**Background**

A builder of small coating lines sells spray booths to factories that paint small parts. Painters now work by hand in solvent mist, and the finish varies between shifts. The builder wants a wall-mounted six-axis spray painting robot arm that carries an automatic air spray gun and leaves the booth's floor free. About 300 a year are needed.

**Goals**

- Carry 8 kg at the tool flange.
- Bring the tool flange at least 1,450 mm from the centre of the mount, measured along the wall.
- Paint below, beside and above the mount: at least 135° each way from straight down.
- Tilt the gun at least 100° each way.
- Turn the three main axes at 100°/s or more and the three wrist axes at 200°/s or more.
- Hold its pose when power fails, and know its position when power returns, without a reference run.
- Let the forearm and wrist come off for repair without drawing leads out of the rest of the arm.

**Constraints**

- The booth carries equipment on two horizontal 100 mm square rails, 300 mm between centres. The supplier delivers the rails with the mount.
- Arm, mount and 1.2 m of rails weigh at most 230 kg together.
- The tool face follows ISO 9409-1-40-4-M6.
- The inside of the booth is Zone 1 under IEC 60079, with solvent mist and paint on every surface. The body is IP65.
- The control cabinet stands outside the booth. Supplies are 220 V and compressed air at 0.6 MPa, and all services come down from the ceiling above the mount.

# The design

## What hanging on a wall does to the loads

Painting above and below the mount asks for a first axis that points out of the wall. About a vertical axis, the wall would stop the arm near 90° each way. The price is that axis 1 has to lift the arm.

The links are 185 mm (axis 1 to axis 2), 650 mm (upper arm), then 175 mm across and 665 mm along to the wrist centre, and 125 mm to the flange. Stretched along the wall, the flange reaches 185 + 650 + √(175² + 665²) + 125 = 1,648 mm.

I estimate 48 kg outboard of axis 2, centred 0.7 m from it, and a 61 kg turret centred about 0.07 m from axis 1. With 8 kg at the flange:

| Axis | Worst steady torque | Drive, rated |
|---|---|---|
| J1 | 8 × 9.81 × 1.65 + 48 × 9.81 × 0.89 + 61 × 9.81 × 0.07 ≈ 590 N m | 6.4 × 150 × 0.8 = 768 N m |
| J2 | 8 × 9.81 × 1.46 + 48 × 9.81 × 0.7 ≈ 445 N m | 6.4 × 153 × 0.8 = 783 N m |
| J3 | about 140 N m | 2.39 × 121 × 0.8 = 231 N m |
| J4, J5 | 80 N × 0.125 m + wrist ≈ 12 N m | 63 and 34 N m |
| J6 | none with the load on its axis | 0.32 × 50 × 0.7 = 11 N m |

At 3,000 rpm these ratios give 120, 118, 149, 225, 225 and 360°/s.

## Choices that fix the layout

| Question | Taken | Alternative, and why it loses |
|---|---|---|
| Axis 1 drive | Motor off centre, 3:1 gears, hollow 50:1 reducer | A motor in line closes the middle, and 17 leads must loop outside through 310° |
| Weight of the arm | Carried by the motors | A balancer is one more moving unit in the mist, and J2 needs only 445 of 783 N m |
| J2 and J3 | Motors in line with cycloidal reducers | Hollow drives need another gear stage each; a conduit past the joint does the job |
| Wrist motors | J5 in the fork, J6 in the wrist | Motors in the elbow need nested shafts and bevel gears, and save only about 11 N m at J3 |
| Solvent mist | The whole inside purged and kept under pressure | Flameproof housings put a heavy shell round each of six motors, worst at the wrist |

## Joints that must not slip

Each reducer's own output bearing carries the next link; at J5 a ball bearing opposite shares the load. Pilots centre the links, and diamond pins only clock them. Friction under the screws carries the torque. For J2, twelve M10 on a 108 mm circle hold 12 × 27 kN × 0.15 × 0.054 m = 2,620 N m against a peak of 1,960. For J3, eight M8 on 74 mm hold 8 × 17 kN × 0.15 × 0.037 m = 755 N m against 612. Steel rings under these heads protect the cast hubs.

With the arm straight out from the wall, the J1 bearing sees a tilting moment of about 770 N m. With the arm level along the wall, the J2 bearing takes its 445 N m as a tilting moment. Both must be confirmed against the supplier's ratings.

The forearm is a tube of 96 mm outside and 84 mm bore at its thinnest. Even the J3 peak of 612 N m gives only 612,000 / 35,900 = 17 MPa, so strength doesn't set its size.

J1 to J3 each have a steel wedge that meets a polyurethane buffer 3° past the controller's limit. I estimate run-in energies of 188, 142 and 40 J; the buffers take 230, 230 and 60 J.

## 17 leads through axis 1, five through axis 4

The harness, with two air tubes among its leads, runs through a 40 mm bore tube in axis 1, with 36 mm bushes at its ends. It passes the shoulder and elbow in conduits and runs inside the upper arm. Five leads go on through a 19 mm liner in axis 4. The J4 motor therefore stands 69 mm beside its axis and drives a hollow shaft by belt. A moulded guard keeps the harness off that shaft.

The leads bear 360° of twist a metre. Axis 1 uses 155° / 0.8 m = 194°/m, axis 4 uses 180° / 0.55 m = 327°/m, and axis 5 uses 115° / 0.45 m = 256°/m.

Paint and the gun's air stay outside. One sleeve is clipped along the upper arm; a second is clipped at the elbow and the gun and slides in a guide on the fork.

## Keeping mist out and positions in

Two 4 mm tubes bring clean air to the shoulder and the wrist, and it returns through all the rooms. The rooms hold about 40 L, so 4 min at 100 L/min changes the air ten times before power comes on. A pressure switch cuts the supplies under 5 mbar.

Spring brakes are there to hold the pose. The one at J1 must hold 590 / 150 = 3.9 N m at the motor; the brakes' ratings are still to be confirmed with the servos' supplier. Two lithium cells on a small board keep the encoders counting. This circuit stays live without the purge, so it is intrinsically safe: resistors limit its current and it has no capacitor.

## Materials and processes at 300 a year

| Pieces | Material | Process and what it asks |
|---|---|---|
| Rails, mount plate, duct, connector plate | Stainless steel 304 | Sawn, or laser-cut and folded; the mount's pin holes are reamed after welding |
| Base | Cast iron | Sand cast; it stands still, so its mass loads no drive |
| Turret, upper arm, elbow, fork, wrist | Aluminium A356, T6 | Sand cast round cores, then milled; 1.3° draft, 2.5 mm stock on seats |
| Hood and domed covers | Aluminium A356 | Sand cast, rim faced |
| Forearm hub and tube, bearing carrier, liner | Aluminium 6061-T6 | Turned |
| Motor plates, cross clamp | Aluminium 6061-T6 | Laser-cut and milled; sawn and reamed |
| Flat caps | Aluminium 5052-H32 | Laser-cut |
| Gear and pinion | 42CrMo4 | Hobbed and hardened |
| Cable tube, drive shaft, trunnion, tool flange | C45 | Turned |
| Washer rings, stop wedges | C45 | Laser-cut; sawn |
| Rod flange, gun rod, gun pin | Stainless steel 304 | Turned |
| Valve bracket | DC01 | Laser-cut and folded |
| Gaskets | FKM | Die cut |
| Shaft guard | PA6-GF30 | Injection moulded |
| Backup board | FR4 | Etched, placed and varnished |

Sand casting suits the links: each combines a hollow shell with several bored seats. A weldment would need many plates and would move before boring. Servos, reducers, belts, bearings, seals, connectors, buffers, valves and gun are bought.

## Building it, and taking the wrist off

The J1 reducer goes into the turret, and both go onto the base. The J1 and J2 drives, the upper arm and the elbow follow. The harness is drawn in through the open covers. The forearm, fork and wrist are built on a bench with their leads and bolted on before the covers close. In the booth, the base goes onto a round and a diamond pin and takes four M16 bolts.

The wrist leads part at four plugs and an air union under the elbow's rear cover. For repair, these are undone, the outside hoses and the gun's earth wire are freed from fork and gun, and twelve M5 screws are removed at the forearm's root. The wrist's plugs then pass the liner one by one. The connector plate comes 200 mm off its box on a service loop, for changing the cells.

## Check against the brief

| Target | Verdict |
|---|---|
| 8 kg at the flange | Drives suffice on estimated masses, with the load centred at the flange; least margin 768 / 590 = 1.3 at J1. To be tested, as the output bearings' tilting ratings aren't confirmed |
| Reach 1,450 mm | Met: 1,648 mm |
| 135° each way from straight down | Met: 155° |
| Gun tilt 100° | Met: 115° |
| 100 and 200°/s | Met: slowest 118 and 225°/s |
| Hold pose, keep position | Brakes and backup cells fitted; to be tested |
| Wrist off without drawing leads | Met for the arm's leads, which part in the elbow; the short tails of the wrist's own leads come out through axis 4 |
| Rails | Met: 100 mm square, 300 mm apart |
| 230 kg | Estimated 196 kg; to be weighed |
| ISO 9409-1-40-4-M6 | Met: four M6 on a 40 mm circle, 25 mm recess, 50 mm pilot |
| Zone 1, IP65 | To be tested and certified |
| 220 V, 0.6 MPa, services from above | Met for 220 V servos, a regulator for up to 0.7 MPa and a duct that rises from the base; the trigger valve's pressure rating isn't shown, and it must be ordered for 0.6 MPa |
| 300 a year | Processes suit it; the guard's mould is not costed |

Weak spots:

- Axis 4 uses 91 % of the leads' permitted twist, on an approximate free length. This stays open until the leads have been cycled through 180° each way; if they fail, their free length in the forearm must grow.
- With this gun's hoses, the controller must hold J6 to 180° each way, though the joint turns 360°.
- The J1 buffers work at 82 % of their rating on an estimated energy. Before release, the stops of J1 to J3 must be run into at full speed, stretched out with 8 kg and without the brakes' help; if a buffer bottoms or a lug cracks, that stop must be made stronger, with its buffer and lug sized from the energy measured. The model doesn't have any such strengthening yet.
- The elbow's rear cover clears the motor pulley by only 3.5 mm with the belt at its tightest. The foundry's tolerance must still be set against that gap; if it takes up the gap, the dome must be made wider beside the pulley.
- Thick places in the castings, such as the buffer lugs, need risers and chills to come out sound. The foundry sets both in its moulds and cuts the risers off before delivery.

design.py (build123d, millimetres) builds the pieces and their assembly, and ends with product, the parts list, where each made piece names the folder of its shop programs. Its other words: bodies: what moves as one, the first standing still; joins: how the copies of a body hold; joints: a tree, each at 0 in the pose drawn; couples: gears, screws, belts and cables; cables: drawn only; order: each copy with the way it comes from, and how far; show: about six seconds of the product at work; stands: false if it is held, hung or bolted down; mounted: what a wall, door or bench holds; yearly: how many are made in a year; spec: the ratings, loads, sizes and flows of such a product; drives: what moves each axis; tools: tool points with their payload. Part 1 of 5:

FILE: design.py
"""Wall-mounted six-axis spray painting arm."""

import functools
import math
from typing import NamedTuple

from build123d import *


# ---------------------------------------------------------------- axes
# Each link is drawn as if the robot stood on the floor: x forward, y to its left, z up.
HEIGHT = 587  # axis 1 above the arm's lowest point; the booth's floor is further down
SHOULDER_X, SHOULDER_Z = 185, 465  # axis 2, from axis 1 and from the mounting face
UPPER_ARM = 650  # axis 2 to axis 3
ELBOW_OFFSET = 175  # axis 3 to axis 4
FOREARM = 665  # axis 3 to the wrist centre, along axis 4
FLANGE_X = 125  # wrist centre to the tool flange
SHOULDER_ANGLE, ELBOW_ANGLE, WRIST_ANGLE = 29, -23, 92
J1_RANGE, J2_RANGE, J3_RANGE = (-155, 155), (-90, 65), (-75, 110)
J4_RANGE, J5_RANGE, J6_RANGE = (-180, 180), (-115, 115), (-360, 360)

DRAFT = 1.3  # of all sand castings
STOCK = 2.5  # machining stock on cast faces
EDGE = 0.4  # cut edges that a hand meets are broken by so much
GASKET, SQUEEZED = 1, 0.85  # as cut, and under its cover
FIT = 0.03  # play of a pilot in its seat
FORE_PLAY, TUBE_GRIP = 0.1, 0.07  # of the forearm in the fork, and of a cable tube in its seat
GRIP, JOURNAL = 0.02, 0.01  # a seat for a dowel is so much under size; a bearing's journal (k5) and its seat (H7) are so much over
PIN, PIN_LENGTH, PIN_LAND = 4, 8, 1.2  # the dowels that clock each piece from axis 4 to the tool flange, and the land of a diamond one
GAUGE = 5  # the key or pin that finds an axis's zero
CORD, STEP_WIDTH, STEP_DEPTH = 2, 2.7, 1.6  # an O-ring round a pilot, and the step that it lies in
PITCH = {3: 0.5, 4: 0.7, 5: 0.8, 6: 1, 8: 1.25, 10: 1.5, 12: 1.75, 14: 1.5, 16: 2, 36: 1.5}
CLEAR = {3: 3.4, 4: 4.5, 5: 5.5, 6: 6.6, 8: 9, 10: 11, 12: 13.5, 16: 18}
HEAD = {3: 5.5, 4: 7, 5: 8.5, 6: 10, 8: 13, 10: 16, 12: 18, 16: 24}  # ISO 4762
KEY = {3: 2.5, 4: 3, 5: 4, 6: 5, 8: 6, 10: 8, 12: 10, 16: 14}
UP, DOWN, FRONT, REAR, LEFT, RIGHT = (0, 0, 1), (0, 0, -1), (1, 0, 0), (-1, 0, 0), (0, 1, 0), (0, -1, 0)
STANDING = (Align.CENTER, Align.CENTER, Align.MIN)
HANGING = (Align.CENTER, Align.CENTER, Align.MAX)
CENTRE = [(0, 0)]


# ---------------------------------------------------------------- features
class Holes(NamedTuple):
    """A pattern of holes that go down from a face: drilled, reamed or tapped."""

    face: Plane
    points: list
    d: float
    depth: float
    kind: str = "drilled"
    blind: bool = False
    sink: tuple = ()  # diameter and height of a counterbore or spot face above the face


class Seat(NamedTuple):
    """A round pocket or bore that goes down from a face, with its lead-in chamfer."""

    face: Plane
    d: float
    depth: float
    lead: float = 0


class Notch(NamedTuple):
    """Half of an axis's zero mark: a slot along the face's x, between two centres. At zero the gauge drops into both halves."""

    face: Plane
    start: float
    end: float
    depth: float = 4


def face_at(x, y, z, normal):
    return Plane((x, y, z), x_dir=UP if normal[0] else FRONT, z_dir=normal)


def level(z, normal=UP):
    return face_at(0, 0, z, normal)


def swung(face, angle):
    return Plane(Location(face) * Rot(0, 0, angle))


def polar(radius, angle):
    return radius * math.cos(math.radians(angle)), radius * math.sin(math.radians(angle))


def ring(circle, count, start=None):
    """Points on a bolt circle, by default to both sides of x."""
    return [polar(circle / 2, (180 / count if start is None else start) + 360 * k / count) for k in range(count)]


def grid(xs, ys):
    return [(x, y) for x in xs for y in ys]


def both(size):
    return -size, size


def rectangle(x0, x1, y0, y1, radius):
    return [(x0, y0, radius), (x1, y0, radius), (x1, y1, radius), (x0, y1, radius)]


def rounded(corners, inset=0):
    """The face inside corners (x, y) or (x, y, radius), counter-clockwise, drawn in by inset."""
    points, bends = [Vector(*c[:2]) for c in corners], []
    for k, point in enumerate(points):
        before, after = (point - points[k - 1]).normalized(), (points[(k + 1) % len(points)] - point).normalized()
        turn = math.atan2(before.cross(after).Z, before.dot(after))
        inward = Vector(-(before + after).Y, (before + after).X).normalized()
        point, side = point + inward * (inset / math.cos(turn / 2)), math.copysign(1, turn)
        radius = max(corners[k][2] - side * inset, 1) if len(corners[k]) > 2 else 0
        reach = radius * math.tan(abs(turn) / 2)
        bends.append((point - before * reach, point + inward * (side * radius * (1 / math.cos(turn / 2) - 1)), point + after * reach))
    edges = []
    for (start, middle, end), following in zip(bends, bends[1:] + bends[:1]):
        if (end - start).length > 1e-6:
            edges.append(Edge.make_three_point_arc(start, middle, end))
        if (following[0] - end).length > 1e-6:
            edges.append(Edge.make_line(end, following[0]))
    return Face(Wire(edges))


def link_outline(first, second, length, waist=0):
    """Two round ends along x, joined by tangents or by hollow arcs of the radius waist."""
    if waist:
        x = (length**2 + (waist + first) ** 2 - (waist + second) ** 2) / (2 * length)
        centre = Vector(x, math.sqrt((waist + first) ** 2 - x**2))
        a, b = centre.normalized() * first, Vector(length, 0) + (centre - Vector(length, 0)).normalized() * second
        side = Edge.make_three_point_arc(b, centre + ((a + b) / 2 - centre).normalized() * waist, a)
    else:
        out = Vector(*polar(1, math.degrees(math.acos((first - second) / length))))
        a, b = out * first, Vector(length, 0) + out * second
        side = Edge.make_line(b, a)
    ends = Edge.make_three_point_arc((b.X, -b.Y), (length + second, 0), b), Edge.make_three_point_arc(a, (-first, 0), (a.X, -a.Y))
    outline = Face(Wire([ends[0], side, ends[1], side.mirror(Plane.XZ)]))
    return outline if outline.normal_at().Z > 0 else -outline


def lean(height):
    return height * math.tan(math.radians(DRAFT))


def turned(profile, at=Plane.XY, mode=Mode.ADD):
    """Revolves the corners (radius, z) about the plane's z."""
    revolve(Location(at) * Rot(90, 0, 0) * rounded(profile), Axis(at.origin, at.z_dir), mode=mode)


def prism(corners, at, amount, mode=Mode.ADD):
    extrude(at * rounded(corners), amount, dir=at.z_dir, mode=mode)


def rod(at, d, length, mode=Mode.ADD):
    with Locations(at):
        Cylinder(d / 2, length, align=STANDING, mode=mode)


def sleeve(bore, outside, z0, z1, mode=Mode.ADD):
    turned([(bore / 2, z0), (outside / 2, z0), (outside / 2, z1), (bore / 2, z1)], mode=mode)


def drafted(outline, up, down=0, edge=0, at=Plane.XY):
    """A cast slab that tapers to both sides of its parting, with rounded edges."""
    halves = []
    for height in (up, down)[: 1 + bool(down)]:
        with BuildPart() as half:
            extrude(outline, height, taper=DRAFT)
            if edge:
                fillet(half.faces().sort_by(Axis.Z)[-1].edges(), edge)
        halves.append(half.part.solid())
    return at * (halves[0].fuse(halves[1].mirror(Plane.XY)) if down else halves[0])


def domed(outline, height, start=0, steps=8, fullness=4):
    """A skin lofted through outline(closing, inset): upright at its foot, rounding over into a flat top."""
    rows = [(height * math.sin(math.radians(80 * k / steps)) / math.sin(math.radians(80)), 0.05 * k / steps + 0.95 * (k / steps) ** fullness) for k in range(steps + 1)]
    with BuildPart() as skin:
        loft([Plane.XY.offset(start + z) * outline(closing, lean(z)) for z, closing in rows])
    return skin.part


def blend(foot, top, wall=0):
    """The outline of a dome that closes from the corners foot to the corners top."""
    return lambda closing, inset: rounded([tuple(a + (b - a) * closing for a, b in zip(p, q)) for p, q in zip(foot, top)], inset + wall)


def inside_corners(part):
    return [edge for edge in part.edges() if sum(edge in face.edges() for face in part.faces()) == 2 and edge.is_interior]


def places(holes, lift=0):
    return [Location(holes.face) * Pos(x, y, lift) for x, y in holes.points]


def core_size(d):
    return round(round((d - PITCH[d]) / 0.05) * 0.05, 2)


def drill_size(holes):
    if holes.kind == "tapped":
        return core_size(holes.d)
    return round(holes.d) - 0.25 if holes.kind == "reamed" else holes.d


def drilled_depth(holes):
    """A blind hole is drilled on past its thread or its reamed length."""
    return holes.depth + {"tapped": 3 * PITCH.get(holes.d, 0), "reamed": 1.5, "drilled": 0}[holes.kind] * holes.blind


def drill(*patterns):
    for holes in patterns:
        r, profile = holes.d / 2, [(0, 0), (0, -holes.depth), (holes.d / 2, -holes.depth), (holes.d / 2, 0)]
        if holes.blind:
            core, deep = drill_size(holes) / 2, drilled_depth(holes)
            profile[1:2] = [(0, -deep - 0.6 * core)] + [(core, -deep), (core, -holes.depth)] * (core < r)
        if holes.sink:
            profile = [(0, holes.sink[1]), *profile[1:], (holes.sink[0] / 2, 0), (holes.sink[0] / 2, holes.sink[1])]
        with BuildPart() as cutter:
            turned(profile)
        with Locations(*places(holes)):
            add(cutter.part, mode=Mode.SUBTRACT)


def bore(*seats):
    for face, d, depth, lead in seats:
        mouth = [(d / 2, -lead), (d / 2 + lead, 0)] if lead else [(d / 2, 0)]
        turned([(0, 0), (0, -depth), (d / 2, -depth), *mouth], face, Mode.SUBTRACT)


def notch(*marks):
    for face, start, end, depth in marks:
        with BuildSketch(face) as slot:
            with Locations(((start + end) / 2, 0)):
                SlotCenterToCenter(end - start, GAUGE)
        extrude(slot.sketch, -depth, mode=Mode.SUBTRACT)


def sealed(face, d, depth):
    """The step for an O-ring, and the pilot's seat under it."""
    return Seat(face, d + 2 * STEP_WIDTH, STEP_DEPTH), Seat(face.offset(-STEP_DEPTH), d, depth - STEP_DEPTH, 0.5)


def clearance(face, points, m, depth, sink=()):
    return Holes(face, points, CLEAR[m], depth, sink=sink)


def tapped(face, points, m, depth, blind=True, sink=()):
    return Holes(face, points, m, depth, "tapped", blind, sink)


def pinned(face, points, grip=GRIP):
    """Holes for small dowels, which are pressed into one piece and slide into the other."""
    return Holes(face, points, PIN - grip, PIN_LENGTH / 2 + 0.5 * (not grip), "reamed", True)


def threads(*patterns):
    return [
        {"male": False, "d": h.d, "pitch": PITCH[h.d], "from": list(at.position), "to": list((at * Pos(0, 0, -h.depth)).position)}
        for h in patterns
        for at in places(h)
    ]


# ---------------------------------------------------------------- bought drives
class Servo(NamedTuple):
    """An AC servo: flange face on z = 0, keyed shaft along +z, plugs that look toward +x or the flange."""

    name: str
    flange: float
    corner: float  # diameter over the flange's corners
    plate: float  # flange thickness
    pilot: float
    spigot: float  # pilot height
    circle: float
    m: int
    stator: float  # lengths behind the flange face
    brake: float
    length: float
    shaft: float
    reach: float
    key: float
    plug: float
    grams: int
    rear_plugs: bool = False
    tapped: bool = False


SERVO_2000 = Servo("AC servo motor 2 kW, 220 V 11 A, 6.4 N m, 3000 rpm", 130, 162, 14, 110, 6, 145, 8, 112, 150, 180, 22, 55, 6, 14, 8500)
SERVO_750 = Servo("AC servo motor 750 W, 220 V 4.5 A, 2.39 N m, 3000 rpm", 80, 104, 8, 70, 3, 90, 6, 88, 118, 140, 19, 35, 6, 12, 3300)
SERVO_400 = Servo("AC servo motor 400 W, 220 V 2.8 A, 1.27 N m, 3000 rpm", 60, 80, 8, 50, 3, 70, 5, 70, 100, 122, 14, 30, 5, 11, 1700, tapped=True)
SERVO_200 = SERVO_400._replace(name="AC servo motor 200 W, 220 V 1.6 A, 0.64 N m, 3000 rpm", stator=60, brake=90, length=112, grams=1300, rear_plugs=True)
SERVO_100 = Servo("AC servo motor 100 W, 220 V 1.1 A, 0.32 N m, 3000 rpm", 40, 54, 5, 30, 2.5, 46, 3, 52, 80, 100, 8, 25, 3, 9, 650, rear_plugs=True)


class Reducer(NamedTuple):
    """A sealed reducer with its own output bearing: output face on z = 0, input side toward +z."""

    name: str
    ratio: int
    output: float  # diameter of the output, which is its pilot
    nose: float  # the case begins here
    body: float  # pilot diameter of the case
    flange: float
    front: float  # the flange's two faces
    seat: float
    length: float
    circle: float  # screws of the case
    count: int
    m: int
    out_circle: float  # threads of the output
    out_count: int
    out_m: int
    shaft: float  # the input: outside, bore, end
    bore: float
    end: float
    grams: int


J1 = Reducer("cycloidal reducer, hollow unit 100, 50 to 1, 980 N m", 50, 176, 8, 210, 250, 30, 52, 72, 232, 12, 10, 140, 8, 12, 84, 50, 76, 19000)
J2 = Reducer("cycloidal reducer, unit 80, 153 to 1, 784 N m", 153, 136, 8, 160, 190, 22, 42, 74, 175, 12, 8, 108, 12, 10, 42, 22, 82, 9500)
J3 = Reducer("cycloidal reducer, unit 25, 121 to 1, 245 N m", 121, 98, 8, 112, 140, 22, 38, 62, 127, 12, 6, 74, 8, 8, 34, 19, 74, 4000)
J4 = Reducer("strain wave reducer, hollow unit 25, 80 to 1, 63 N m", 80, 76, 3, 90, 115, 12, 21, 48.5, 102, 12, 4, 57, 12, 4, 46, 29, 54.5, 2050)
J5 = Reducer("strain wave reducer, shaft unit 20, 80 to 1, 34 N m", 80, 62, 4, 74, 95, 13, 21, 45, 84, 12, 3, 46, 8, 4, 14, 0, 58, 1150)
J6 = Reducer("strain wave reducer, gearhead 17, 50 to 1, 16 N m", 50, 54, 3, 64, 84, 7, 14, 41, 74, 8, 3, 40, 8, 3, 16, 8, 36, 700)
O_RING, O_GROOVE, O_WIDTH, O_STEP = 3, 2.5, 4, 8  # cord, and its groove in a cycloidal reducer's pilot
# A link is centred on a cycloidal reducer's output by its pilot, and clocked by a diamond pin, whose hole may stray 0.1 along the radius
DOWEL, DOWEL_DEPTH, DIAMOND_HEAD, DIAMOND_LAND = 8, 10, 9, 1.8


class Buffer(NamedTuple):
    """A polyurethane cylinder on a steel foot with a stud. It is struck on its end, and gives half its height."""

    d: float
    height: float
    m: int
    stud: float
    joules: int
    grams: int


class Stop(NamedTuple):
    """The end stops of an axis: a steel wedge that is screwed to one link, and on the other a buffer each way that meets one of its faces flat."""

    buffer: Buffer
    radius: float  # of the buffers' line
    height: float  # of that line over the face that the wedge stands on
    angle: float  # where it stands on that face
    wedge: float  # half the angle between its faces
    bar: tuple  # it is sawn from this: width along the radius, and height
    m: int
    screws: tuple  # their places along the radius, from its middle
    seat: float  # diameter of its spot face
    offset: float = 0  # of each buffer's foot from the radius


# Stretched out with 8 kg, and with their rotors, axes 1 to 3 run in at full speed with 188, 142 and 40 J; the buffers then press with 22, 19 and 7 kN
LARGE_BUFFER, SMALL_BUFFER = Buffer(50, 40, 10, 10, 230, 130), Buffer(30, 30, 8, 8, 60, 40)
OVERRUN, STOP_SEAT = 3, 2  # from the controller's limit to the buffer; depth of a wedge's spot face
J1_STOP = Stop(LARGE_BUFFER, 205, 29, 180, 180 - J1_RANGE[1] - OVERRUN, (50, 55), 10, (-8, 12), 80, 22)
J2_STOP = Stop(LARGE_BUFFER, 134, 29, -33, 24, (50, 55), 10, (-8, 12), 80)
J3_STOP = Stop(SMALL_BUFFER, 100, 19, 222, 23, (30, 35), 6, (-6, 7), 50)


def buffer_thread(stop, face):
    return tapped(face, CENTRE, stop.buffer.m, stop.buffer.stud + 2.5)


def struck_point(stop):
    """Where a buffer's axis meets the wedge: its x is the wedge's distance from the joint, and its y half the wedge's thickness."""
    return (Rot(0, 0, stop.wedge) * Pos(stop.radius, -stop.offset - stop.buffer.height)).position


def wedge_place(stop, x, z, normal):
    """The middle of the wedge on a face, whose joint stands at x."""
    return Location(level(z, normal)) * Pos(x, 0) * Rot(0, 0, stop.angle * normal[2]) * Pos(struck_point(stop).X, 0)


def wedge_seat(stop, place):
    return Seat(Plane(place * Pos(3, 0)), stop.seat, STOP_SEAT)


def wedge_threads(stop, place, depth, blind=False):
    return tapped(Plane(place).offset(-STOP_SEAT), grid(stop.screws, [0]), stop.m, depth, blind)


class Bulkhead(NamedTuple):
    """A connector or union: its hexagon lies under z = 0, and its thread stands up through a plate to a nut."""

    m: int
    pitch: float
    across: float
    back: float  # its two mouths
    front: float
    bore: float = 0


POWER_COUPLING, SIGNAL_COUPLING, PURGE_UNION = Bulkhead(12, 1, 14, -20, 44), Bulkhead(10, 0.75, 12, -18, 40), Bulkhead(10, 0.75, 12, -10, 20, 2.5)
BULKHEAD_THREAD, PANEL_NUT_T = 14, 3

# ---------------------------------------------------------------- wall mount and base
BEAM, BEAM_WALL, BEAM_X = 100, 4, 150
BEAM_LENGTH = 1200  # they run on along the whole booth
BASE_SIZE, BASE_CORNER, BASE_FLANGE = 380, 130, 22
MOUNT_THICK, MOUNT_CORNER = 20, 12  # it closes the base from behind
BASE_LAND, BASE_RELIEF = rectangle(-184, 184, -173, 173, 100), 4  # the machined underside and the parting above it
BASE_O_RING, BASE_GROOVE = (320, 5), (6, 3.9)  # bore and cord; width and depth
BASE_GROOVE_R = (BASE_O_RING[0] + BASE_GROOVE[0]) / 2
BASE_HEIGHT, DRUM_R, BASE_WALL = 199, 162, 9
DECK_Z, DECK, DECK_BOSS_R, DECK_BOSS_Z = 88, 14, 92, 60
J1_Z = 84  # the reducer's output face
BOX_X, BOX_HALF = -262, 82
BOX_Z = 102  # middle of its opening
BOX_OPENING, BOX_RIM = rectangle(-80, 80, -54, 54, 10), 16
BASE_POINTS, BASE_PINS = grid(both(135), both(135)), [(160, 85), (-150, -102)]
BASE_DOWEL, DOWEL_PLAY, DOWEL_HEAD, DOWEL_SHANK, DOWEL_LAND = 12, 0.05, 16, (8, 12), 2.5  # one round pin and one diamond pin
BOX_POINTS = grid(both(72) + both(24), both(62)) + grid(both(88), both(24))  # close enough to squeeze the gasket between them
TUBE_D, TUBE_BORE, TUBE_SEAT, TUBE_COLLAR, TUBE_COLLAR_T = 45, 40, 47, 54, 5
TUBE_BUSH = (36, TUBE_D, 2, 15)  # at both its ends: bore, collar, its thickness, length
BASE_BOLTS = clearance(level(BASE_FLANGE - 2), BASE_POINTS, 16, BASE_FLANGE - 2, (34, 8))
BASE_DOWELS = Holes(level(0, DOWN), [(x, -y) for x, y in BASE_PINS], BASE_DOWEL, BASE_FLANGE + 1, "reamed")
BASE_LEAD_INS = [Seat(face_at(x, y, 0, DOWN), BASE_DOWEL, 2, 1) for x, y in BASE_PINS]
MOUNT_THREADS = tapped(level(0), BASE_POINTS, 16, MOUNT_THICK, False)
MOUNT_DOWELS = Holes(level(0), BASE_PINS, DOWEL_SHANK[0] - GRIP, DOWEL_SHANK[1] + 2, blind=True)  # reamed to the bottom
J1_SEAT = Seat(level(DECK_Z), J1.output, DECK_Z - J1_Z, 1)
J1_OUT_HOLES = clearance(level(DECK_BOSS_Z + 2, DOWN), ring(J1.out_circle, J1.out_count), J1.out_m, J1_Z - DECK_BOSS_Z - 2, (22, 3))
J1_PIN = Holes(level(J1_Z), [(J1.out_circle / 2, 0)], DOWEL - GRIP, DOWEL_DEPTH, "reamed", True)
TUBE_FACE = Seat(level(DECK_BOSS_Z, DOWN), TUBE_COLLAR + 8, 2)
TUBE_HOLE = Seat(level(DECK_BOSS_Z + 2, DOWN), TUBE_SEAT, J1_Z - DECK_BOSS_Z - 2, 0.5)
BOX_THREADS = tapped(face_at(BOX_X, 0, BOX_Z, REAR), BOX_POINTS, 5, 10)
BASE_JACKS = tapped(level(BASE_FLANGE), grid(both(50), both(180)), 8, BASE_FLANGE - BASE_RELIEF, False)  # hold the casting on the mill, and lift the base off its dowels
BOX_ROOF, J1_WEDGE = 20, wedge_place(J1_STOP, 0, BASE_HEIGHT, UP)  # the roof carries the wedge of axis 1
J1_WEDGE_SEAT, J1_WEDGE_THREADS = wedge_seat(J1_STOP, J1_WEDGE), wedge_threads(J1_STOP, J1_WEDGE, BOX_ROOF - STOP_SEAT)
J1_ZERO_R, J1_ZERO_ANGLE = 153, 125
BASE_ZERO = Notch(swung(level(BASE_HEIGHT), J1_ZERO_ANGLE), J1_ZERO_R - 9, J1_ZERO_R + 9)  # across the rim, under the turret's pin hole
BASE_ANCHOR = tapped(level(DECK_Z - DECK - 8, DOWN), [(-122, 0)], 5, 9)  # on a boss; holds the harness ahead of its loop
SCREW_BOSS = 16
BASE_EARTH = tapped(face_at(-169, 0, 150, REAR), CENTRE, 5, 9)  # on a boss in the box, kept free of paint

# connector plate and the duct that stands on it
PANEL, PANEL_T, PANEL_BEND = rectangle(-95, 95, -70, 70, 8), 4, 5
EAR_HALF, EAR_Y, EAR_HEIGHT = 42, 79, 32
EAR_POINTS = grid(both(28), [22])
SOCKET_POINTS = grid([-52, 18], [5])  # two heavy-duty connectors, size 10 B, which lie along y
SOCKET_CUT, SOCKET_SIZE, SOCKET_SCREWS, SOCKET_LEVER = (35, 66), (43, 93), (32, 83), 57  # the last is the width over its lever
BOARD_X, BOARD_SIZE, BOARD_T, STANDOFF = 58, (40, 96), 1.6, 10
BOARD_POINTS = grid(both(16), both(43))
PANEL_HOLES = clearance(level(PANEL_T), BOX_POINTS, 5, PANEL_T)
SOCKET_THREADS = tapped(level(PANEL_T), [(x + u, y + v) for x, y in SOCKET_POINTS for u, v in grid(*(both(s / 2) for s in SOCKET_SCREWS))], 4, PANEL_T, False)
STANDOFF_THREADS = tapped(level(0, DOWN), [(BOARD_X + x, y) for x, y in BOARD_POINTS], 3, PANEL_T, False)
LANE_X = (SOCKET_POINTS[0][0] + SOCKET_POINTS[1][0]) / 2  # between the sockets
PURGE_INLETS = Holes(level(PANEL_T), grid([LANE_X], [29, 46]), PURGE_UNION.m + 0.5, PANEL_T)
PURGE_PORTS, PORT_STUD = tapped(level(PANEL_T), grid([BOARD_X], [44, 20]), 14, PANEL_T, False), 6  # for the outlet and the pressure switch
EARTH_BAR_Y, EARTH_BAR, EARTH_BAR_POINTS, EARTH_PITCH = -16, (9, 72, 8.5), grid([0], both(31)), 5.5  # inside the plate
EARTH_BAR_THREADS = tapped(face_at(LANE_X, EARTH_BAR_Y, 0, DOWN), EARTH_BAR_POINTS, 4, PANEL_T, False)
EAR_THREADS = [tapped(face_at(0, side * EAR_Y, 0, (0, side, 0)), [(x, -side * z) for x, z in EAR_POINTS], 4, PANEL_T, False) for side in (1, -1)]
DUCT_LENGTH, DUCT_DEPTH, DUCT_T, DUCT_BEND = 430, 195, 1.5, 2  # it runs on to the ceiling
DUCT_HOSE, DUCT_HOSE_D = (64, 40), 52  # up from its foot and back from its front
DUCT_POINTS = [(z, BASE_HEIGHT - BOX_Z - x) for x, z in EAR_POINTS]

# ---------------------------------------------------------------- turret
FOOT_R, FOOT_Z, FOOT_RIM, FLOOR_Z = 168, 203, 220, 228
SKIRT_R, CHAMBER_Z = 127, 204  # reaches down into the base to the reducer
TUB = [(-182, 0, 200), (-154, -100, 45), (56, -100, 20), (60, 0, 400), (56, 100, 20), (-154, 100, 45)]
TUB_WALL, TUB_TOP = 7, 305
TUB_EDGE = 50  # the hood's seat ends here
NECK = [(25, 205, 20), (150, 205, 20), (172, 290, 90), (262, 398, 40), (185, 500, 20), (87, 505, 20), (53, 300, 20)]
NECK_Y, NECK_WALL = (-102, 50), 8
J2_BARREL_R, BARREL_END, J2_CAP_Y = 105, -122, 58
J2_BAY_R, J2_RIM_R = 96, 84
OUTPUT_Y = -130  # output faces of the shoulder and elbow reducers
J2_MOTOR_Y = -38
J2_CAP_HEIGHT, J2_CAP_ROUND = 100, 38
MODULE, PINION_TEETH, GEAR_TEETH, BACKLASH = 1.5, 30, 90, 0.08
J1_MOTOR_X, J1_MOTOR_Z = -MODULE * (PINION_TEETH + GEAR_TEETH) / 2, FLOOR_Z - 2
J1_STOP_Z, J1_LUG, J1_GUSSET = BASE_HEIGHT + J1_STOP.height, (140, 232), (174, 45)  # the lug for the buffers: its two ends; where its root ends
J1_BUMPERS = [buffer_thread(J1_STOP, face_at(J1_STOP.radius, side * J1_STOP.offset, J1_STOP_Z, (0, side, 0))) for side in (1, -1)]
GLAND_M, GLAND_SEAT = 36, 50  # conduit fittings, M36 x 1.5
J1_CASE_SEAT = Seat(level(J1_Z + J1.seat, DOWN), J1.body, J1.length - J1.seat + 2, 1)
J1_CASE_THREADS = tapped(J1_CASE_SEAT.face, ring(J1.circle, J1.count), J1.m, 21)
J1_MOTOR_FACE = face_at(J1_MOTOR_X, 0, J1_MOTOR_Z, UP)
J1_MOTOR_POCKET = rectangle(*both(SERVO_2000.flange / 2 + 2), *both(SERVO_2000.flange / 2 + 2), 16)
J1_MOTOR_STEP, J1_MOTOR_SEAT = sealed(J1_MOTOR_FACE, SERVO_2000.pilot, SERVO_2000.spigot + 1)  # keeps the grease in
PINION_ROOM = Seat(J1_MOTOR_FACE, 56, 60)
J1_MOTOR_THREADS = tapped(J1_MOTOR_FACE, ring(SERVO_2000.circle, 4), SERVO_2000.m, 13)
TUBE_SEAL = (TUBE_D, 62, 7)
TUBE_SEAL_SEAT = Seat(level(CHAMBER_Z, DOWN), TUBE_SEAL[1], TUBE_SEAL[2] + 1, 0.5)
TUBE_WAY = Seat(level(CHAMBER_Z, DOWN), TUBE_D + 6, FLOOR_Z - CHAMBER_Z + 1)
J1_PLUGS = tapped(level(FLOOR_Z - 1), grid([8], both(58)), 10, FLOOR_Z - 1 - CHAMBER_Z, False, (18, 2))  # grease in and out
FOOT_THREADS = tapped(level(FOOT_Z, DOWN), grid(both(55), both(140)), 12, FOOT_RIM - FOOT_Z, False)  # for hoist rings
TURRET_ZERO = Holes(level(FOOT_RIM), [polar(J1_ZERO_R, J1_ZERO_ANGLE)], GAUGE, FOOT_RIM - FOOT_Z, "reamed")
TURRET_ANCHOR = tapped(level(FLOOR_Z), [(0, 34)], 5, 9)  # holds the harness
TURRET_EARTH = tapped(level(FLOOR_Z), [(26, -42)], 5, 9)  # under the hood
HOOD_POINTS = grid([-125, -50, 25], both(91))
HOOD_THREADS = tapped(level(TUB_TOP), HOOD_POINTS, 6, 11)
TURRET_GLAND = tapped(face_at(0, -99, 267, RIGHT), CENTRE, GLAND_M, 13, False, (GLAND_SEAT, 2))
TURRET_GLAND_ANGLE, TURRET_GLAND_TURN = 45, 75  # its fitting is locked looking away from the wall, and leads the conduit over the stop wedge of axis 1
J2_CAP_POINTS = ring(182, 4)

HOOD_FLANGE = [*TUB[:2], (46, -100, 14), (46, 100, 14), TUB[-1]]
HOOD_FOOT = [(-181, 0, 180), (-158, -83, 34), (45, -83, 24), (45, 83, 24), (-158, 83, 34)]
HOOD_TOP = [(-114, 0, 110), (-100, -52, 24), (18, -52, 20), (18, 52, 20), (-100, 52, 24)]
HOOD_HEIGHT, HOOD_LIP, COVER_WALL = 122, 8, 5
HOOD_HOLES = clearance(level(HOOD_LIP - 2), HOOD_POINTS, 6, HOOD_LIP - 2, (12, 3))
J2_CAP_HOLES = clearance(level(38), J2_CAP_POINTS, 6, 38, (11, J2_CAP_HEIGHT - 38))


class Barrel(NamedTuple):
    """The machined features of a shoulder or elbow joint, on the link that carries its motor."""

    flange: Seat
    pilot: Seat
    case: Holes
    motor_pilot: Seat
    motor_face: Seat
    motor_step: Seat
    motor: Holes
    drain: Holes  # the grease goes in at the arm's hub, and out here from behind the reducer
    zero: Notch


def barrel(x, z, radius, reducer, servo, motor_y, drain_way):
    seat, back = face_at(x, OUTPUT_Y + reducer.seat, z, RIGHT), OUTPUT_Y + reducer.length + 2
    end, drain = face_at(x, BARREL_END, z, RIGHT), face_at(x, back + 2, z, drain_way).offset(radius)
    return Barrel(
        Seat(end, reducer.flange + 1, OUTPUT_Y + reducer.seat - BARREL_END, 0.5),
        Seat(seat, reducer.body, reducer.length - reducer.seat + 2, 1),
        tapped(seat, ring(reducer.circle, reducer.count), reducer.m, 2.5 * reducer.m + 2),
        Seat(face_at(x, back, z, RIGHT), servo.pilot, motor_y - back + 2),
        Seat(face_at(x, motor_y + 2, z, LEFT), servo.corner + 2, 2),
        Seat(face_at(x, motor_y, z, LEFT), servo.pilot + 2 * STEP_WIDTH, STEP_DEPTH),
        tapped(face_at(x, back, z, RIGHT), ring(servo.circle, 4), servo.m, motor_y - back + 2, False),
        tapped(drain, CENTRE, 10, radius - reducer.body / 2),
        Notch(end, reducer.flange / 2 - 3, radius + 2),
    )


J2_BARREL = barrel(SHOULDER_X, SHOULDER_Z, J2_BARREL_R, J2, SERVO_2000, J2_MOTOR_Y, FRONT)
J2_CAP_THREADS = tapped(face_at(SHOULDER_X, J2_CAP_Y, SHOULDER_Z, LEFT), J2_CAP_POINTS, 6, 13)


def lug_places(x, z, stop, limits):
    """The seats of the two lugs, on the parting of their link."""
    return {side: Location(swung(face_at(x, 0, z, RIGHT), 90 + stop.angle + limit + side * (OVERRUN + stop.wedge))) for side, limit in zip((-1, 1), limits)}


J2_LUG = [(70, 0, 3), (152, 0, 1), (152, 4, 2), (70, 100, 3)]  # its outline; the buffer's seat is radial, and lies on x
J3_LUG = [(60, 0, 3), (118, 0, 2), (118, 16, 5), (60, 30, 3)]
J2_LUGS = lug_places(SHOULDER_X, SHOULDER_Z, J2_STOP, J2_RANGE)
J3_LUGS = lug_places(0, 0, J3_STOP, (-J3_RANGE[1], -J3_RANGE[0]))

# ---------------------------------------------------------------- upper arm: x along it, z out from its inner face
ARM_Y, ARM_THICK = -125, 82
ARM_ENDS, ARM_ROUND = (102, 79), 19  # radii at shoulder and elbow, and how far its outer edge rounds in
ARM_WAIST = (5000, 2600)  # radius of its hollow sides, at the inner and the outer face
ARM_WALL, ARM_TOP, HUB_THICK = 8, 12, 24
ARM_CAP_T, ARM_CAP_RIM, ARM_CAP_SCREWS = 5, 11, 8  # stiff enough to squeeze their gaskets between the screws
WASHER_RING_T = 3  # steel, under the screws of each hub
ZERO_PAD = (24, 10, 30)  # under each end, for its zero notch: width, how far it stands out, thickness


class Hub(NamedTuple):
    """The features at one end of the upper arm."""

    seat: Seat
    pin: Holes
    face: Seat
    screws: Holes
    plug: Holes
    opening: float
    cap: Seat
    cap_threads: Holes


def hub(x, reducer, opening):
    depth, cap = ARM_Y - OUTPUT_Y, ARM_CAP_T + SQUEEZED
    inside = face_at(x, 0, HUB_THICK - 2, UP)
    return Hub(
        Seat(face_at(x, 0, 0, DOWN), reducer.output, depth, 1),
        Holes(face_at(x, 0, depth, DOWN), [(reducer.out_circle / 2, 0)], DOWEL - GRIP, DOWEL_DEPTH, "reamed", True),
        Seat(face_at(x, 0, ARM_THICK, UP), opening, ARM_THICK - HUB_THICK + 2),
        clearance(inside, ring(reducer.out_circle, reducer.out_count), reducer.out_m, HUB_THICK - 2 - depth),
        tapped(inside, CENTRE, 10, HUB_THICK - 2 - depth, False),
        opening,
        Seat(face_at(x, 0, ARM_THICK, UP), opening + 2 * ARM_CAP_RIM + 1, cap),
        tapped(face_at(x, 0, ARM_THICK - cap, UP), ring(opening + ARM_CAP_RIM, ARM_CAP_SCREWS), 4, ARM_TOP - cap, False),
    )


HUBS = hub(0, J2, 130), hub(UPPER_ARM, J3, 92)
ARM_ZEROS = [Notch(swung(face_at(x, 0, 0, DOWN), 90), r - 8, r + ZERO_PAD[1] + 3) for x, r in zip((0, UPPER_ARM), ARM_ENDS)]
ARM_EARTH = tapped(HUBS[0].screws.face, [(-4, 20)], 5, 9)  # under the shoulder's cap
ARM_GLANDS = tapped(level(ARM_THICK - 1), [(108, 0), (562, -8)], GLAND_M, ARM_TOP - 1, False, (GLAND_SEAT, 2))
ARM_GLAND_TURNS = (180, 84)  # the way each fitting's mouth looks
CLIP_THREADS = tapped(level(ARM_THICK), [(215, 34), (370, 30)], 5, ARM_TOP, False)


def buffer_seats(stop, lugs):
    """The thread in each lug; its seat leans back by the draft."""
    return [buffer_thread(stop, Plane(place * Pos(stop.radius, 0, -ARM_Y - stop.height) * Rot(side * (90 - DRAFT), 0, 0))) for side, place in lugs.items()]


ARM_BUMPERS, ELBOW_BUMPERS = buffer_seats(J2_STOP, J2_LUGS), buffer_seats(J3_STOP, J3_LUGS)
ARM_WEDGES = {stop: wedge_place(stop, x, 0, DOWN) for stop, x in ((J2_STOP, 0), (J3_STOP, UPPER_ARM))}
LOBE_ROOT, LOBE_PAD, LOBE_T = 40, 10, 22  # a lobe joins each wedge to its hub: how far in it reaches, how much wider it is inside the arm, and its thickness
ARM_WEDGE_SEATS = [wedge_seat(stop, place) for stop, place in ARM_WEDGES.items()]
ARM_WEDGE_THREADS = wedge_threads(J2_STOP, ARM_WEDGES[J2_STOP], LOBE_T - STOP_SEAT), wedge_threads(J3_STOP, ARM_WEDGES[J3_STOP], 13.5, True)

# ---------------------------------------------------------------- elbow: origin on axis 3, x along the forearm
J3_BARREL_R, J3_CAP_Y, J3_CAP_HEIGHT, J3_CAP_ROUND = 80, 72, 32, 14
J3_BAY_R, J3_RIM_R, J3_MOTOR_Y = 71, 65, -50
ELBOW = [(96, 241, 18), (-100, 241, 18), (-100, 58, 18), (-30, 58, 6), (0, -20, 18), (70, -20, 18), (96, 105, 60)]
ELBOW_HALF, ELBOW_ROUND, ELBOW_REAR = 68, 13, -60
ELBOW_ROOM, ELBOW_ROOM_HALF = rectangle(-46, 78, 71, 232, 12), 59
ELBOW_WINDOW = rectangle(72, 227, -36, 36, 8)  # in its rear wall
PAD, PAD_HALF, PAD_Z = (-44, 44), 42, 246  # for the valve bracket
RING_D, J4_X = 124, 125  # the ring round the forearm's root; the reducer's output face
BELT_PITCH, J4_BELT_WIDTH, J5_BELT_WIDTH, PULLEY_WIDTH = 3, 9, 6, {6: 12, 9: 14}  # HTD 3M
J4_BELT, J4_PULLEY, J5_BELT, J5_PULLEY = 106, 60, 145, 46  # teeth; a key passes inside each belt or beside it to the motor's screws
J4_SPAN, J5_SPAN = (J4_BELT - J4_PULLEY) * BELT_PITCH / 2, (J5_BELT - J5_PULLEY) * BELT_PITCH / 2
J4_MOTOR_Z, J4_BELT_X = ELBOW_OFFSET - J4_SPAN, -83
J3_BARREL = barrel(0, 0, J3_BARREL_R, J3, SERVO_750, J3_MOTOR_Y, DOWN)
# The casting is screwed to the mill through the motor's threads, and then through four of the reducer's, whose screws seal them again
J3_CLAMP_HOLES, CLAMP_RECESS = Holes(J3_BARREL.motor_face.face, ring(J3.circle, 4, 15), core_size(J3.m), 28), (15, 5)
J3_CAP_POINTS = ring(142, 4)
J3_CAP_THREADS = tapped(face_at(0, J3_CAP_Y, 0, LEFT), J3_CAP_POINTS, 4, 10)
J3_CAP_HOLES = clearance(level(11), J3_CAP_POINTS, 4, 11, (8, J3_CAP_HEIGHT - 11))
J4_SEAT = Seat(face_at(J4_X - J4.seat, 0, ELBOW_OFFSET, FRONT), J4.body, 30, 0.5)
J4_CASE_THREADS = tapped(J4_SEAT.face, ring(J4.circle, J4.count), J4.m, 9)
ELBOW_ZERO = Notch(swung(J4_SEAT.face, 180), J4.flange / 2, RING_D / 2 + 4)
ELBOW_BACK = face_at(ELBOW_REAR, 0, 0, REAR)
J4_PLATE_POINTS, ELBOW_CAP_POINTS = grid([122, 190], both(46)), grid([74, 225], both(53))
J4_PLATE_THREADS = tapped(ELBOW_BACK, J4_PLATE_POINTS, 5, ELBOW_ROOM[0][0] - ELBOW_REAR, False)
J4_PLATE_PINS = pinned(ELBOW_BACK, grid([156], both(46)))  # a round and a diamond pin keep the rear bearing in line with the reducer
ELBOW_CAP_THREADS = tapped(ELBOW_BACK, ELBOW_CAP_POINTS, 5, 10)
GLAND_X, GLAND_Z, GLAND_BOSS = -14, 149, (60, 3)  # a round boss for the conduit's fitting: diameter and height
ELBOW_GLAND = tapped(face_at(GLAND_X, -ELBOW_HALF - 1, GLAND_Z, RIGHT), CENTRE, GLAND_M, ELBOW_HALF + 1 - ELBOW_ROOM_HALF, False, (GLAND_SEAT, GLAND_BOSS[1]))
ELBOW_GLAND_TURN = -121  # the way its mouth looks
PAD_POINTS = grid(both(30), [-26, 14])
PAD_THREADS = tapped(level(PAD_Z), PAD_POINTS, 6, PAD_Z - ELBOW_ROOM[2][1], False)
LEAD_GLAND = tapped(level(ELBOW[0][1] - 2), [(66, 20)], 8, ELBOW[0][1] - 2 - ELBOW_ROOM[2][1], False, (14, 3))  # for the valve's lead
ELBOW_EARTH = tapped(face_at(ELBOW_ROOM[1][0], -31, 116, REAR), CENTRE, 5, 9)
BONDING_THREAD = tapped(LEAD_GLAND.face, [(62, -22)], 5, LEAD_GLAND.depth, False, (34, 3))  # for the gun's earth wire
ELBOW_POST = tapped(LEAD_GLAND.face, [(64, -44)], 5, LEAD_GLAND.depth, False, LEAD_GLAND.sink)  # for the clip that holds the pale sleeve fast

ELBOW_CAP_FOOT, ELBOW_CAP_TOP, ELBOW_CAP_HEIGHT = rectangle(61, 239, -67, 67, 14), rectangle(165, 226, -52, 52, 14), 78
ELBOW_CAP_DOME = {"steps": 10, "fullness": 3.5}  # leaves 3.5 mm to the pulley with the belt at its tightest
ELBOW_CAP_LEDGE = 14  # each corner is notched down to here for its screw
ELBOW_CAP_HOLES = clearance(level(ELBOW_CAP_LEDGE - 2), ELBOW_CAP_POINTS, 5, ELBOW_CAP_LEDGE - 2, (10, 2))

# motor plate of axis 4
# The wrist's leads part at it, power and signal each by itself, so that belt and forearm come off; the plugs pass the liner one by one
COUPLING_POINTS = {POWER_COUPLING: grid([214], [-27, -10]), SIGNAL_COUPLING: grid([214], [10, 25]), PURGE_UNION: [(199, 28)]}
J4_PLATE_SIDE = [(72, -33, 6), (100, -33, 6), (112, -54, 6), (204, -54, 8), (204, -38, 4), (228, -38, 4)]
J4_PLATE = [*J4_PLATE_SIDE, *((x, -y, r) for x, y, r in J4_PLATE_SIDE[::-1])]
J4_PLATE_T, TENSION = 10, 2  # the motor slides by TENSION each way to tighten its belt
J4_BEARING = (30, 42, 7)  # 6806; the reducer locates the shaft, and this outer ring floats
J4_PLATE_HOLES = clearance(level(J4_PLATE_T), J4_PLATE_POINTS, 5, J4_PLATE_T)
J4_PLATE_PIN_HOLES = Holes(level(J4_PLATE_T), J4_PLATE_PINS.points, PIN, J4_PLATE_T, "reamed")
COUPLING_HOLES = [Holes(level(J4_PLATE_T), points, unit.m + 0.5, J4_PLATE_T) for unit, points in COUPLING_POINTS.items()]
J4_BEARING_SEAT = Seat(face_at(ELBOW_OFFSET, 0, 0, DOWN), J4_BEARING[1] + JOURNAL, J4_BEARING[2] + 0.5, 0.5)
J4_BEARING_LIP = Seat(J4_BEARING_SEAT.face, J4_BEARING[1] - 3, J4_PLATE_T)
J4_SHAFT_D, J4_SHAFT_BORE, J4_SHAFT_FLANGE, J4_SHAFT_FLANGE_T = 32, 24, 52, 5
J4_KEY, J4_KEY_FLOOR = (5, 3, 10), J4_BEARING[0] / 2 - 1.9  # DIN 6885, low form: width, height, length
J4_KEY_Z = J4_X - J4.end - J4_BELT_X
J4_KEYWAY = Notch(face_at(J4_BEARING[0] / 2, 0, J4_KEY_Z, FRONT), *both((J4_KEY[2] - J4_KEY[0]) / 2), J4_BEARING[0] / 2 - J4_KEY_FLOOR)
J4_SHAFT_LENGTH = J4_KEY_Z + PULLEY_WIDTH[J4_BELT_WIDTH] / 2 + 1
J4_SHAFT_STEP = J4_X - J4.end - ELBOW_REAR
J4_INPUT_POINTS = ring(39, 6)
J4_SHAFT_HOLES = clearance(level(J4_SHAFT_FLANGE_T), J4_INPUT_POINTS, 3, J4_SHAFT_FLANGE_T)
LINER_D, LINER_BORE, LINER_SEAT, LINER_LENGTH = 22, 19, 21, 220  # keeps the wrist leads off the spinning shaft

# The guard round that shaft stands on the front wall of the elbow's room, and its z looks to the rear
GUARD_FACE = face_at(ELBOW_ROOM[1][0], 0, ELBOW_OFFSET, REAR)
GUARD_BORE, GUARD_BELL, GUARD_WALL, GUARD_LENGTH = 44, (58, 18), 2.5, ELBOW_ROOM[1][0] - ELBOW_REAR - 2  # its bell takes in the shaft's flange and screws
GUARD_POINTS, GUARD_FOOT, GUARD_SEAT, GUARD_DRAFT = grid(both(41), both(29)), (9, 3), 6, 0.6  # a foot under each screw: diameter and height
GUARD_RIM, GUARD_ROUND = 6, GUARD_WALL / 2  # its plate beyond the screws; the radius of its inside corners
SADDLE, SADDLE_ANGLE, SADDLE_TIE = (36, 5, 72), -121, (50, 60)  # two ribs for the harness: radius, half their pitch, height; the harness's radius and height at its tie
GUARD_THREADS = tapped(GUARD_FACE, GUARD_POINTS, 4, 8)
GUARD_HOLES = clearance(level(GUARD_SEAT), GUARD_POINTS, 4, GUARD_SEAT)

# ---------------------------------------------------------------- forearm
HUB_LENGTH, HUB_SKIRT, HUB_SKIRT_BORE, HUB_SPIGOT = 22, 19, 117, 6
FORE_X0, FORE_X1 = J4_X + HUB_LENGTH, 433  # the tube's two ends
FORE_D, FORE_BORE, FORE_FLANGE_T, NECK_D = (100, 96), 84, 10, 116
FORE_SPIGOT = 88  # both pilots
FORE_ROOT_CIRCLE, FORE_TIP_CIRCLE = 112, 106
FORE_ROOT_POINTS, FORE_TIP_POINTS = ring(FORE_ROOT_CIRCLE, 12), ring(FORE_TIP_CIRCLE, 8)
HUB_HOLES = clearance(level(HUB_LENGTH - 8), ring(J4.out_circle, J4.out_count), J4.out_m, HUB_LENGTH - 8, (8, 8 + HUB_SPIGOT))
LINER_HOLE = Holes(level(HUB_LENGTH + HUB_SPIGOT), CENTRE, LINER_SEAT, HUB_LENGTH + HUB_SPIGOT, "reamed")
FORE_STEP, FORE_SEAT = sealed(level(0, DOWN), FORE_SPIGOT, HUB_SPIGOT + 1)
HUB_THREADS = tapped(level(HUB_LENGTH), FORE_ROOT_POINTS, 5, 12)
FORE_ROOT_HOLES = clearance(level(0, DOWN), FORE_ROOT_POINTS, 5, FORE_FLANGE_T)
FORE_TIP_HOLES = clearance(level(FORE_X1 - FORE_X0), FORE_TIP_POINTS, 4, FORE_FLANGE_T - 2)
DRIVER_HOLES = Holes(level(0, DOWN), FORE_TIP_POINTS, 5, FORE_FLANGE_T)  # a long bit reaches the tip's screws through the root's flange
HUB_PINS = pinned(level(0, DOWN), [(J4.out_circle / 2, 0)]), pinned(level(HUB_LENGTH), [(FORE_ROOT_CIRCLE / 2, 0)])
FORE_PINS = pinned(level(0, DOWN), HUB_PINS[1].points, 0), pinned(level(FORE_X1 - FORE_X0), [(FORE_TIP_CIRCLE / 2, 0)], 0)
HUB_ZERO = Notch(swung(level(-HUB_SKIRT, DOWN), 180), HUB_SKIRT_BORE / 2 - 3, RING_D / 2 + 4)
POST_HEIGHT, POST_STUD = 30, 7  # a post carries the pale sleeve's clip on the elbow, and its guide on the fork

# fork: origin at the wrist centre
FORK_X0, FORK_COLLAR = FORE_X1 - FOREARM, 14
FORK_R, FORK_HIGH, FORK_HALF = 59, 54, 72
FORK_GAP, FORK_ROOT = 35.5, -110
FORK_FLARE = (-188, 93)  # the neck has widened to this radius here
CHEEK_Y, CHEEK_ROOM_R, CHEEK_ROOM_HIGH = 46, 45, 41  # floor and size of the recess under each cover
FORK_BAY, FORK_BAY_HIGH = (-192, -117), (33, 45)  # the motor lies across here
J5_Y, J5_MOTOR_Y, J5_BELT_Y = 31, 59, 83.5
J5_PLATE, J5_PLATE_T = rectangle(-38, 38, -45, 45, 11), 6  # about the motor's axis
J5_PLATE_POINTS = grid(both(15), both(38))
J5_VENT, J5_VENT_POINTS = (7, 10), grid([J5_PLATE[0][0]], both(14))  # depth and width of two notches that let the purge air into the belt's room
J5_PLATE_HOLES = clearance(level(J5_PLATE_T), J5_PLATE_POINTS, 4, J5_PLATE_T)
J5_PLATE_FACE = face_at(-J5_SPAN, J5_MOTOR_Y, 0, LEFT)
J5_PLATE_THREADS = tapped(J5_PLATE_FACE, J5_PLATE_POINTS, 4, 8)
COVER_X0, COVER_T, COVER_HEIGHT = -199, 6, 27
HUMP_ENDS, HUMP_ROUND, HUMP_WALL = (37, 45), 8, 4
COVER_POINTS = [polar(52, angle) for angle in (-70, 0, 70)] + grid([-90], both(47)) + grid([-192], both(22))
COVER_HOLES = clearance(level(COVER_T - 1), COVER_POINTS, 4, COVER_T - 1, (8, 2))
FORK_STEP, FORK_SEAT = sealed(face_at(FORK_X0, 0, 0, REAR), FORE_SPIGOT, HUB_SPIGOT + 1)
FORK_THREADS = tapped(FORK_STEP.face, FORE_TIP_POINTS, 4, 10)
FORK_PIN = pinned(FORK_STEP.face, FORE_PINS[1].points)
FORK_POST = tapped(level(FORK_HIGH - 2), [(-176, -19)], 5, FORK_HIGH - 2 - FORK_BAY_HIGH[1], False, (12, 2))

FORK_GUIDE, FORK_GUIDE_TURN = FORK_POST._replace(points=[(-132, -28)], sink=()), -15  # for the guide of the idle hose
FORK_GUIDE_SEAT = Seat(Plane(places(FORK_GUIDE, 2)[0] * Rot(0, 0, FORK_GUIDE_TURN) * Pos(0, 9)), 36, 2)  # under the guide's whole foot
FORK_EARTH = tapped(face_at(FORK_ROOT - 0.5, -FORK_HALF, -22, RIGHT), CENTRE, 5, 9)
FORK_ZERO = Holes(face_at(0, FORK_HALF, 0, LEFT), [polar(52.5, 35)], GAUGE, FORK_HALF - FORK_GAP, "reamed")  # under the belt's cover


class Cheek(NamedTuple):
    pocket: Seat
    pilot: Seat
    case: Holes
    cover: Holes


def cheek(side):
    outer, floor = (face_at(0, side * y, 0, (0, side, 0)) for y in (FORK_HALF, J5_Y + J5.front))
    wall = J5_Y + J5.front - FORK_GAP
    return Cheek(Seat(outer, J5.flange + 1, FORK_HALF - J5_Y - J5.front), Seat(floor, J5.body, wall, 0.5), tapped(floor, ring(J5.circle, J5.count), J5.m, wall, False), tapped(outer, COVER_POINTS, 4, 8))


CHEEKS = cheek(1), cheek(-1)

# ---------------------------------------------------------------- wrist: x along axis 6
WRIST_HALF, WRIST_HIGH, WRIST_REAR = 33, 42, -50
J6_X = 111  # the reducer's output face
NOSE = [(30, 56), (32.5, 59), (44, 87)]  # radius and x
WRIST_ROOM, WRIST_ROOM_END = rectangle(-28, 28, -25, 22.5, 6), 56
WRIST_CAP, WRIST_CAP_T, WRIST_CAP_POINTS = rectangle(-40, 40, -31, 31, 7), 5, grid(both(34.5), both(20))
WRIST_BACK = face_at(WRIST_REAR, 0, 0, REAR)
WRIST_CAP_THREADS = tapped(WRIST_BACK, WRIST_CAP_POINTS, 3, 7)
J6_SEAT = Seat(face_at(J6_X - J6.seat, 0, 0, FRONT), J6.body, J6.length - J6.seat + 1, 0.5)
J6_CASE_THREADS = tapped(J6_SEAT.face, ring(J6.circle, J6.count), J6.m, 7)
J5_OUT_SEAT = Seat(face_at(0, WRIST_HALF, 0, LEFT), J5.output, WRIST_HALF - J5_Y, 0.5)
J5_OUT_HOLES = clearance(face_at(0, J5_Y - 5.5, 0, RIGHT), ring(J5.out_circle, J5.out_count), J5.out_m, 5.5, (8, 4))
WRIST_PIN = pinned(face_at(0, J5_Y, 0, LEFT), [(J5.out_circle / 2, 0)])
WRIST_ZERO = Holes(J5_OUT_SEAT.face, FORK_ZERO.points, GAUGE, 5, "reamed", True)
NOSE_ZERO = Notch(J6_SEAT.face, J6.flange / 2 - 1, NOSE[2][0] + 4)
TRUNNION_FLANGE, TRUNNION_PILOT, TRUNNION_T, TRUNNION_BORE = 72, 56, 4, 22
TRUNNION_POINTS = ring(64, 6)
TRUNNION_FACE = Seat(face_at(0, -WRIST_HALF, 0, RIGHT), TRUNNION_FLANGE + 2, WRIST_HALF - J5_Y)
TRUNNION_SEAT = Seat(face_at(0, -J5_Y, 0, RIGHT), TRUNNION_PILOT, 9, 0.5)
TRUNNION_THREADS = tapped(TRUNNION_SEAT.face, TRUNNION_POINTS, 3, 7)
TRUNNION_HOLES = clearance(level(TRUNNION_T), TRUNNION_POINTS, 3, TRUNNION_T)
J5_BEARING, J5_SEAL, J5_BEARING_Z = (30, 47, 9), (35, 45, 7), 21  # 6906; its place is from the trunnion's face
CABLE_BUSH, BUSH_GRIP = (19, 26, 1.5, 35), 0.1  # bore, collar, its thickness, length; the cover keeps it in
CIRCLIP = (28.6, 1.5)  # DIN 471 for 30: groove diameter and ring thickness
CARRIER_T, CARRIER_SPIGOT, CARRIER_BOSS = 6, 3.5, 58
CARRIER_HEIGHT = J5_BEARING_Z + J5_BEARING[2] - J5.front
CARRIER_FLOOR = CARRIER_HEIGHT - J5_BEARING[2] - 0.5  # the reducer locates the wrist, and the outer ring floats
CARRIER_HOLES = clearance(level(CARRIER_T), ring(J5.circle, J5.count), J5.m, CARRIER_T)

# tool flange, ISO 9409-1-40-4-M6
FLANGE_T, FLANGE_RIM, FLANGE_PILOT, FLANGE_RECESS, FLANGE_CIRCLE = FLANGE_X - J6_X, 66, 50, 25, 40
FLANGE_HOLES = clearance(level(7), ring(J6.out_circle, J6.out_count), J6.out_m, 7, (6, FLANGE_T - 7))
FLANGE_THREADS = tapped(level(FLANGE_T), ring(FLANGE_CIRCLE, 4), 6, FLANGE_T, False)
FLANGE_DOWEL, FLANGE_DOWEL_LAND = 6, 1.5  # the recess centres the tool, and a diamond pin clocks it
FLANGE_PIN = Holes(level(FLANGE_T), [(FLANGE_CIRCLE / 2, 0)], FLANGE_DOWEL - GRIP, 7, "reamed", True)
FLANGE_CLOCK = pinned(level(0, DOWN), [(-J6.out_circle / 2, 0)])
FLANGE_ZERO = Notch(level(-2, DOWN), FLANGE_RIM / 2 - 2, FLANGE_RIM / 2 + 4)

# ---------------------------------------------------------------- gun and paint controls
ROD_D, ROD_LENGTH, ROD_FLANGE_T, ROD_HUB = 16, 148, 8, (24, 22)
ROD_HOLES = clearance(level(ROD_FLANGE_T), ring(FLANGE_CIRCLE, 4), 6, ROD_FLANGE_T)
ROD_PIN = Holes(level(ROD_FLANGE_T), FLANGE_PIN.points, FLANGE_DOWEL, ROD_FLANGE_T, "reamed")
CLAMP_SIDE, CLAMP_STEP, CLAMP_JAW, CLAMP_SLIT = 28, 20, 24, 1.5  # the rod runs along x, the gun's pin along y
CLAMP_X, GUN_Y, GUN_PIN_LENGTH = 255, -36, 72
GUN_PIN_THREAD = tapped(level(0, DOWN), CENTRE, 5, 11)  # for the clip that takes the sleeve's pull
CLAMP_BORES = [Holes(face_at(CLAMP_SIDE / 2, 0, 0, FRONT), CENTRE, ROD_D, CLAMP_SIDE, "reamed"), Holes(face_at(0, CLAMP_SIDE / 2, CLAMP_STEP, LEFT), CENTRE, ROD_D, CLAMP_SIDE, "reamed")]
CLAMP_FACES = face_at(CLAMP_SIDE / 2, 0, CLAMP_STEP + 16, FRONT), face_at(0, CLAMP_SIDE / 2, -16, LEFT)
CLAMP_HOLES = [clearance(face, CENTRE, 6, CLAMP_SIDE / 2) for face in CLAMP_FACES]
CLAMP_THREADS = [tapped(face.offset(-CLAMP_SIDE / 2), CENTRE, 6, CLAMP_SIDE / 2, False) for face in CLAMP_FACES]
BRACKET_X, BRACKET_Y, BRACKET_HEIGHT, BRACKET_T, BRACKET_BEND = (-72, 44), (-38, 45), 118, 3, 3
BRACKET_HOLES = clearance(level(BRACKET_T), PAD_POINTS, 6, BRACKET_T)
REGULATOR_AT, REGULATOR_SIZE, VALVE_AT = (2, 60), 36, (-45, 102)  # x and z on the bracket's leg
BRACKET_LEG = face_at(0, BRACKET_Y[1], 0, LEFT)
REGULATOR_HOLES = clearance(BRACKET_LEG, [(REGULATOR_AT[0], -REGULATOR_AT[1] + z) for z in both(11)], 5, BRACKET_T)
VALVE_POINTS = grid(both(17.5), [9])
VALVE_BOLTS = clearance(BRACKET_LEG, [(VALVE_AT[0] + x, -VALVE_AT[1] - y) for x, y in VALVE_POINTS], 3, BRACKET_T)


# ================================================================ mount and base
def make_wall_beam():
    with BuildPart() as beam:
        with BuildSketch():
            RectangleRounded(BEAM, BEAM, 2 * BEAM_WALL)
            RectangleRounded(BEAM - 2 * BEAM_WALL, BEAM - 2 * BEAM_WALL, BEAM_WALL, mode=Mode.SUBTRACT)
        extrude(amount=BEAM_LENGTH / 2, both=True)
        chamfer(beam.faces().filter_by(Plane.XY).edges(), EDGE)
    return beam.part


def make_mount_plate():
    with BuildPart() as plate:
        with BuildSketch():
            RectangleRounded(BASE_SIZE, BASE_SIZE, MOUNT_CORNER)
        extrude(amount=-MOUNT_THICK)
        chamfer(plate.faces().filter_by(Plane.XY).edges(), EDGE)
        drill(MOUNT_THREADS, MOUNT_DOWELS)
    return plate.part


def drum_radius(z):
    return DRUM_R - lean(z - BASE_RELIEF)


@functools.cache
def base_skin():
    """Flange, drum and connector box, with stock under the land and on the box's mouth."""
    with BuildPart() as skin:
        flange = rectangle(*both(BASE_SIZE / 2), *both(BASE_SIZE / 2), BASE_CORNER)
        add(drafted(rounded(flange), BASE_FLANGE - BASE_RELIEF, edge=4, at=level(BASE_RELIEF)))
        add(drafted(rounded(BASE_LAND), BASE_RELIEF + STOCK, at=level(BASE_RELIEF, DOWN)))
        foot = drum_radius(BASE_FLANGE)
        turned([(0, BASE_RELIEF), (foot + 12, BASE_RELIEF), (foot + 12, BASE_FLANGE), (foot, BASE_FLANGE, 10), (drum_radius(BASE_HEIGHT), BASE_HEIGHT), (0, BASE_HEIGHT)])
        box = drafted(rounded(rectangle(BOX_X - 30, -100, -BOX_HALF, BOX_HALF, 10)), BASE_HEIGHT - BASE_RELIEF, edge=4, at=level(BASE_RELIEF))
        add(split(box, face_at(BOX_X - STOCK, 0, 0, FRONT), mode=Mode.PRIVATE))
    return skin.part
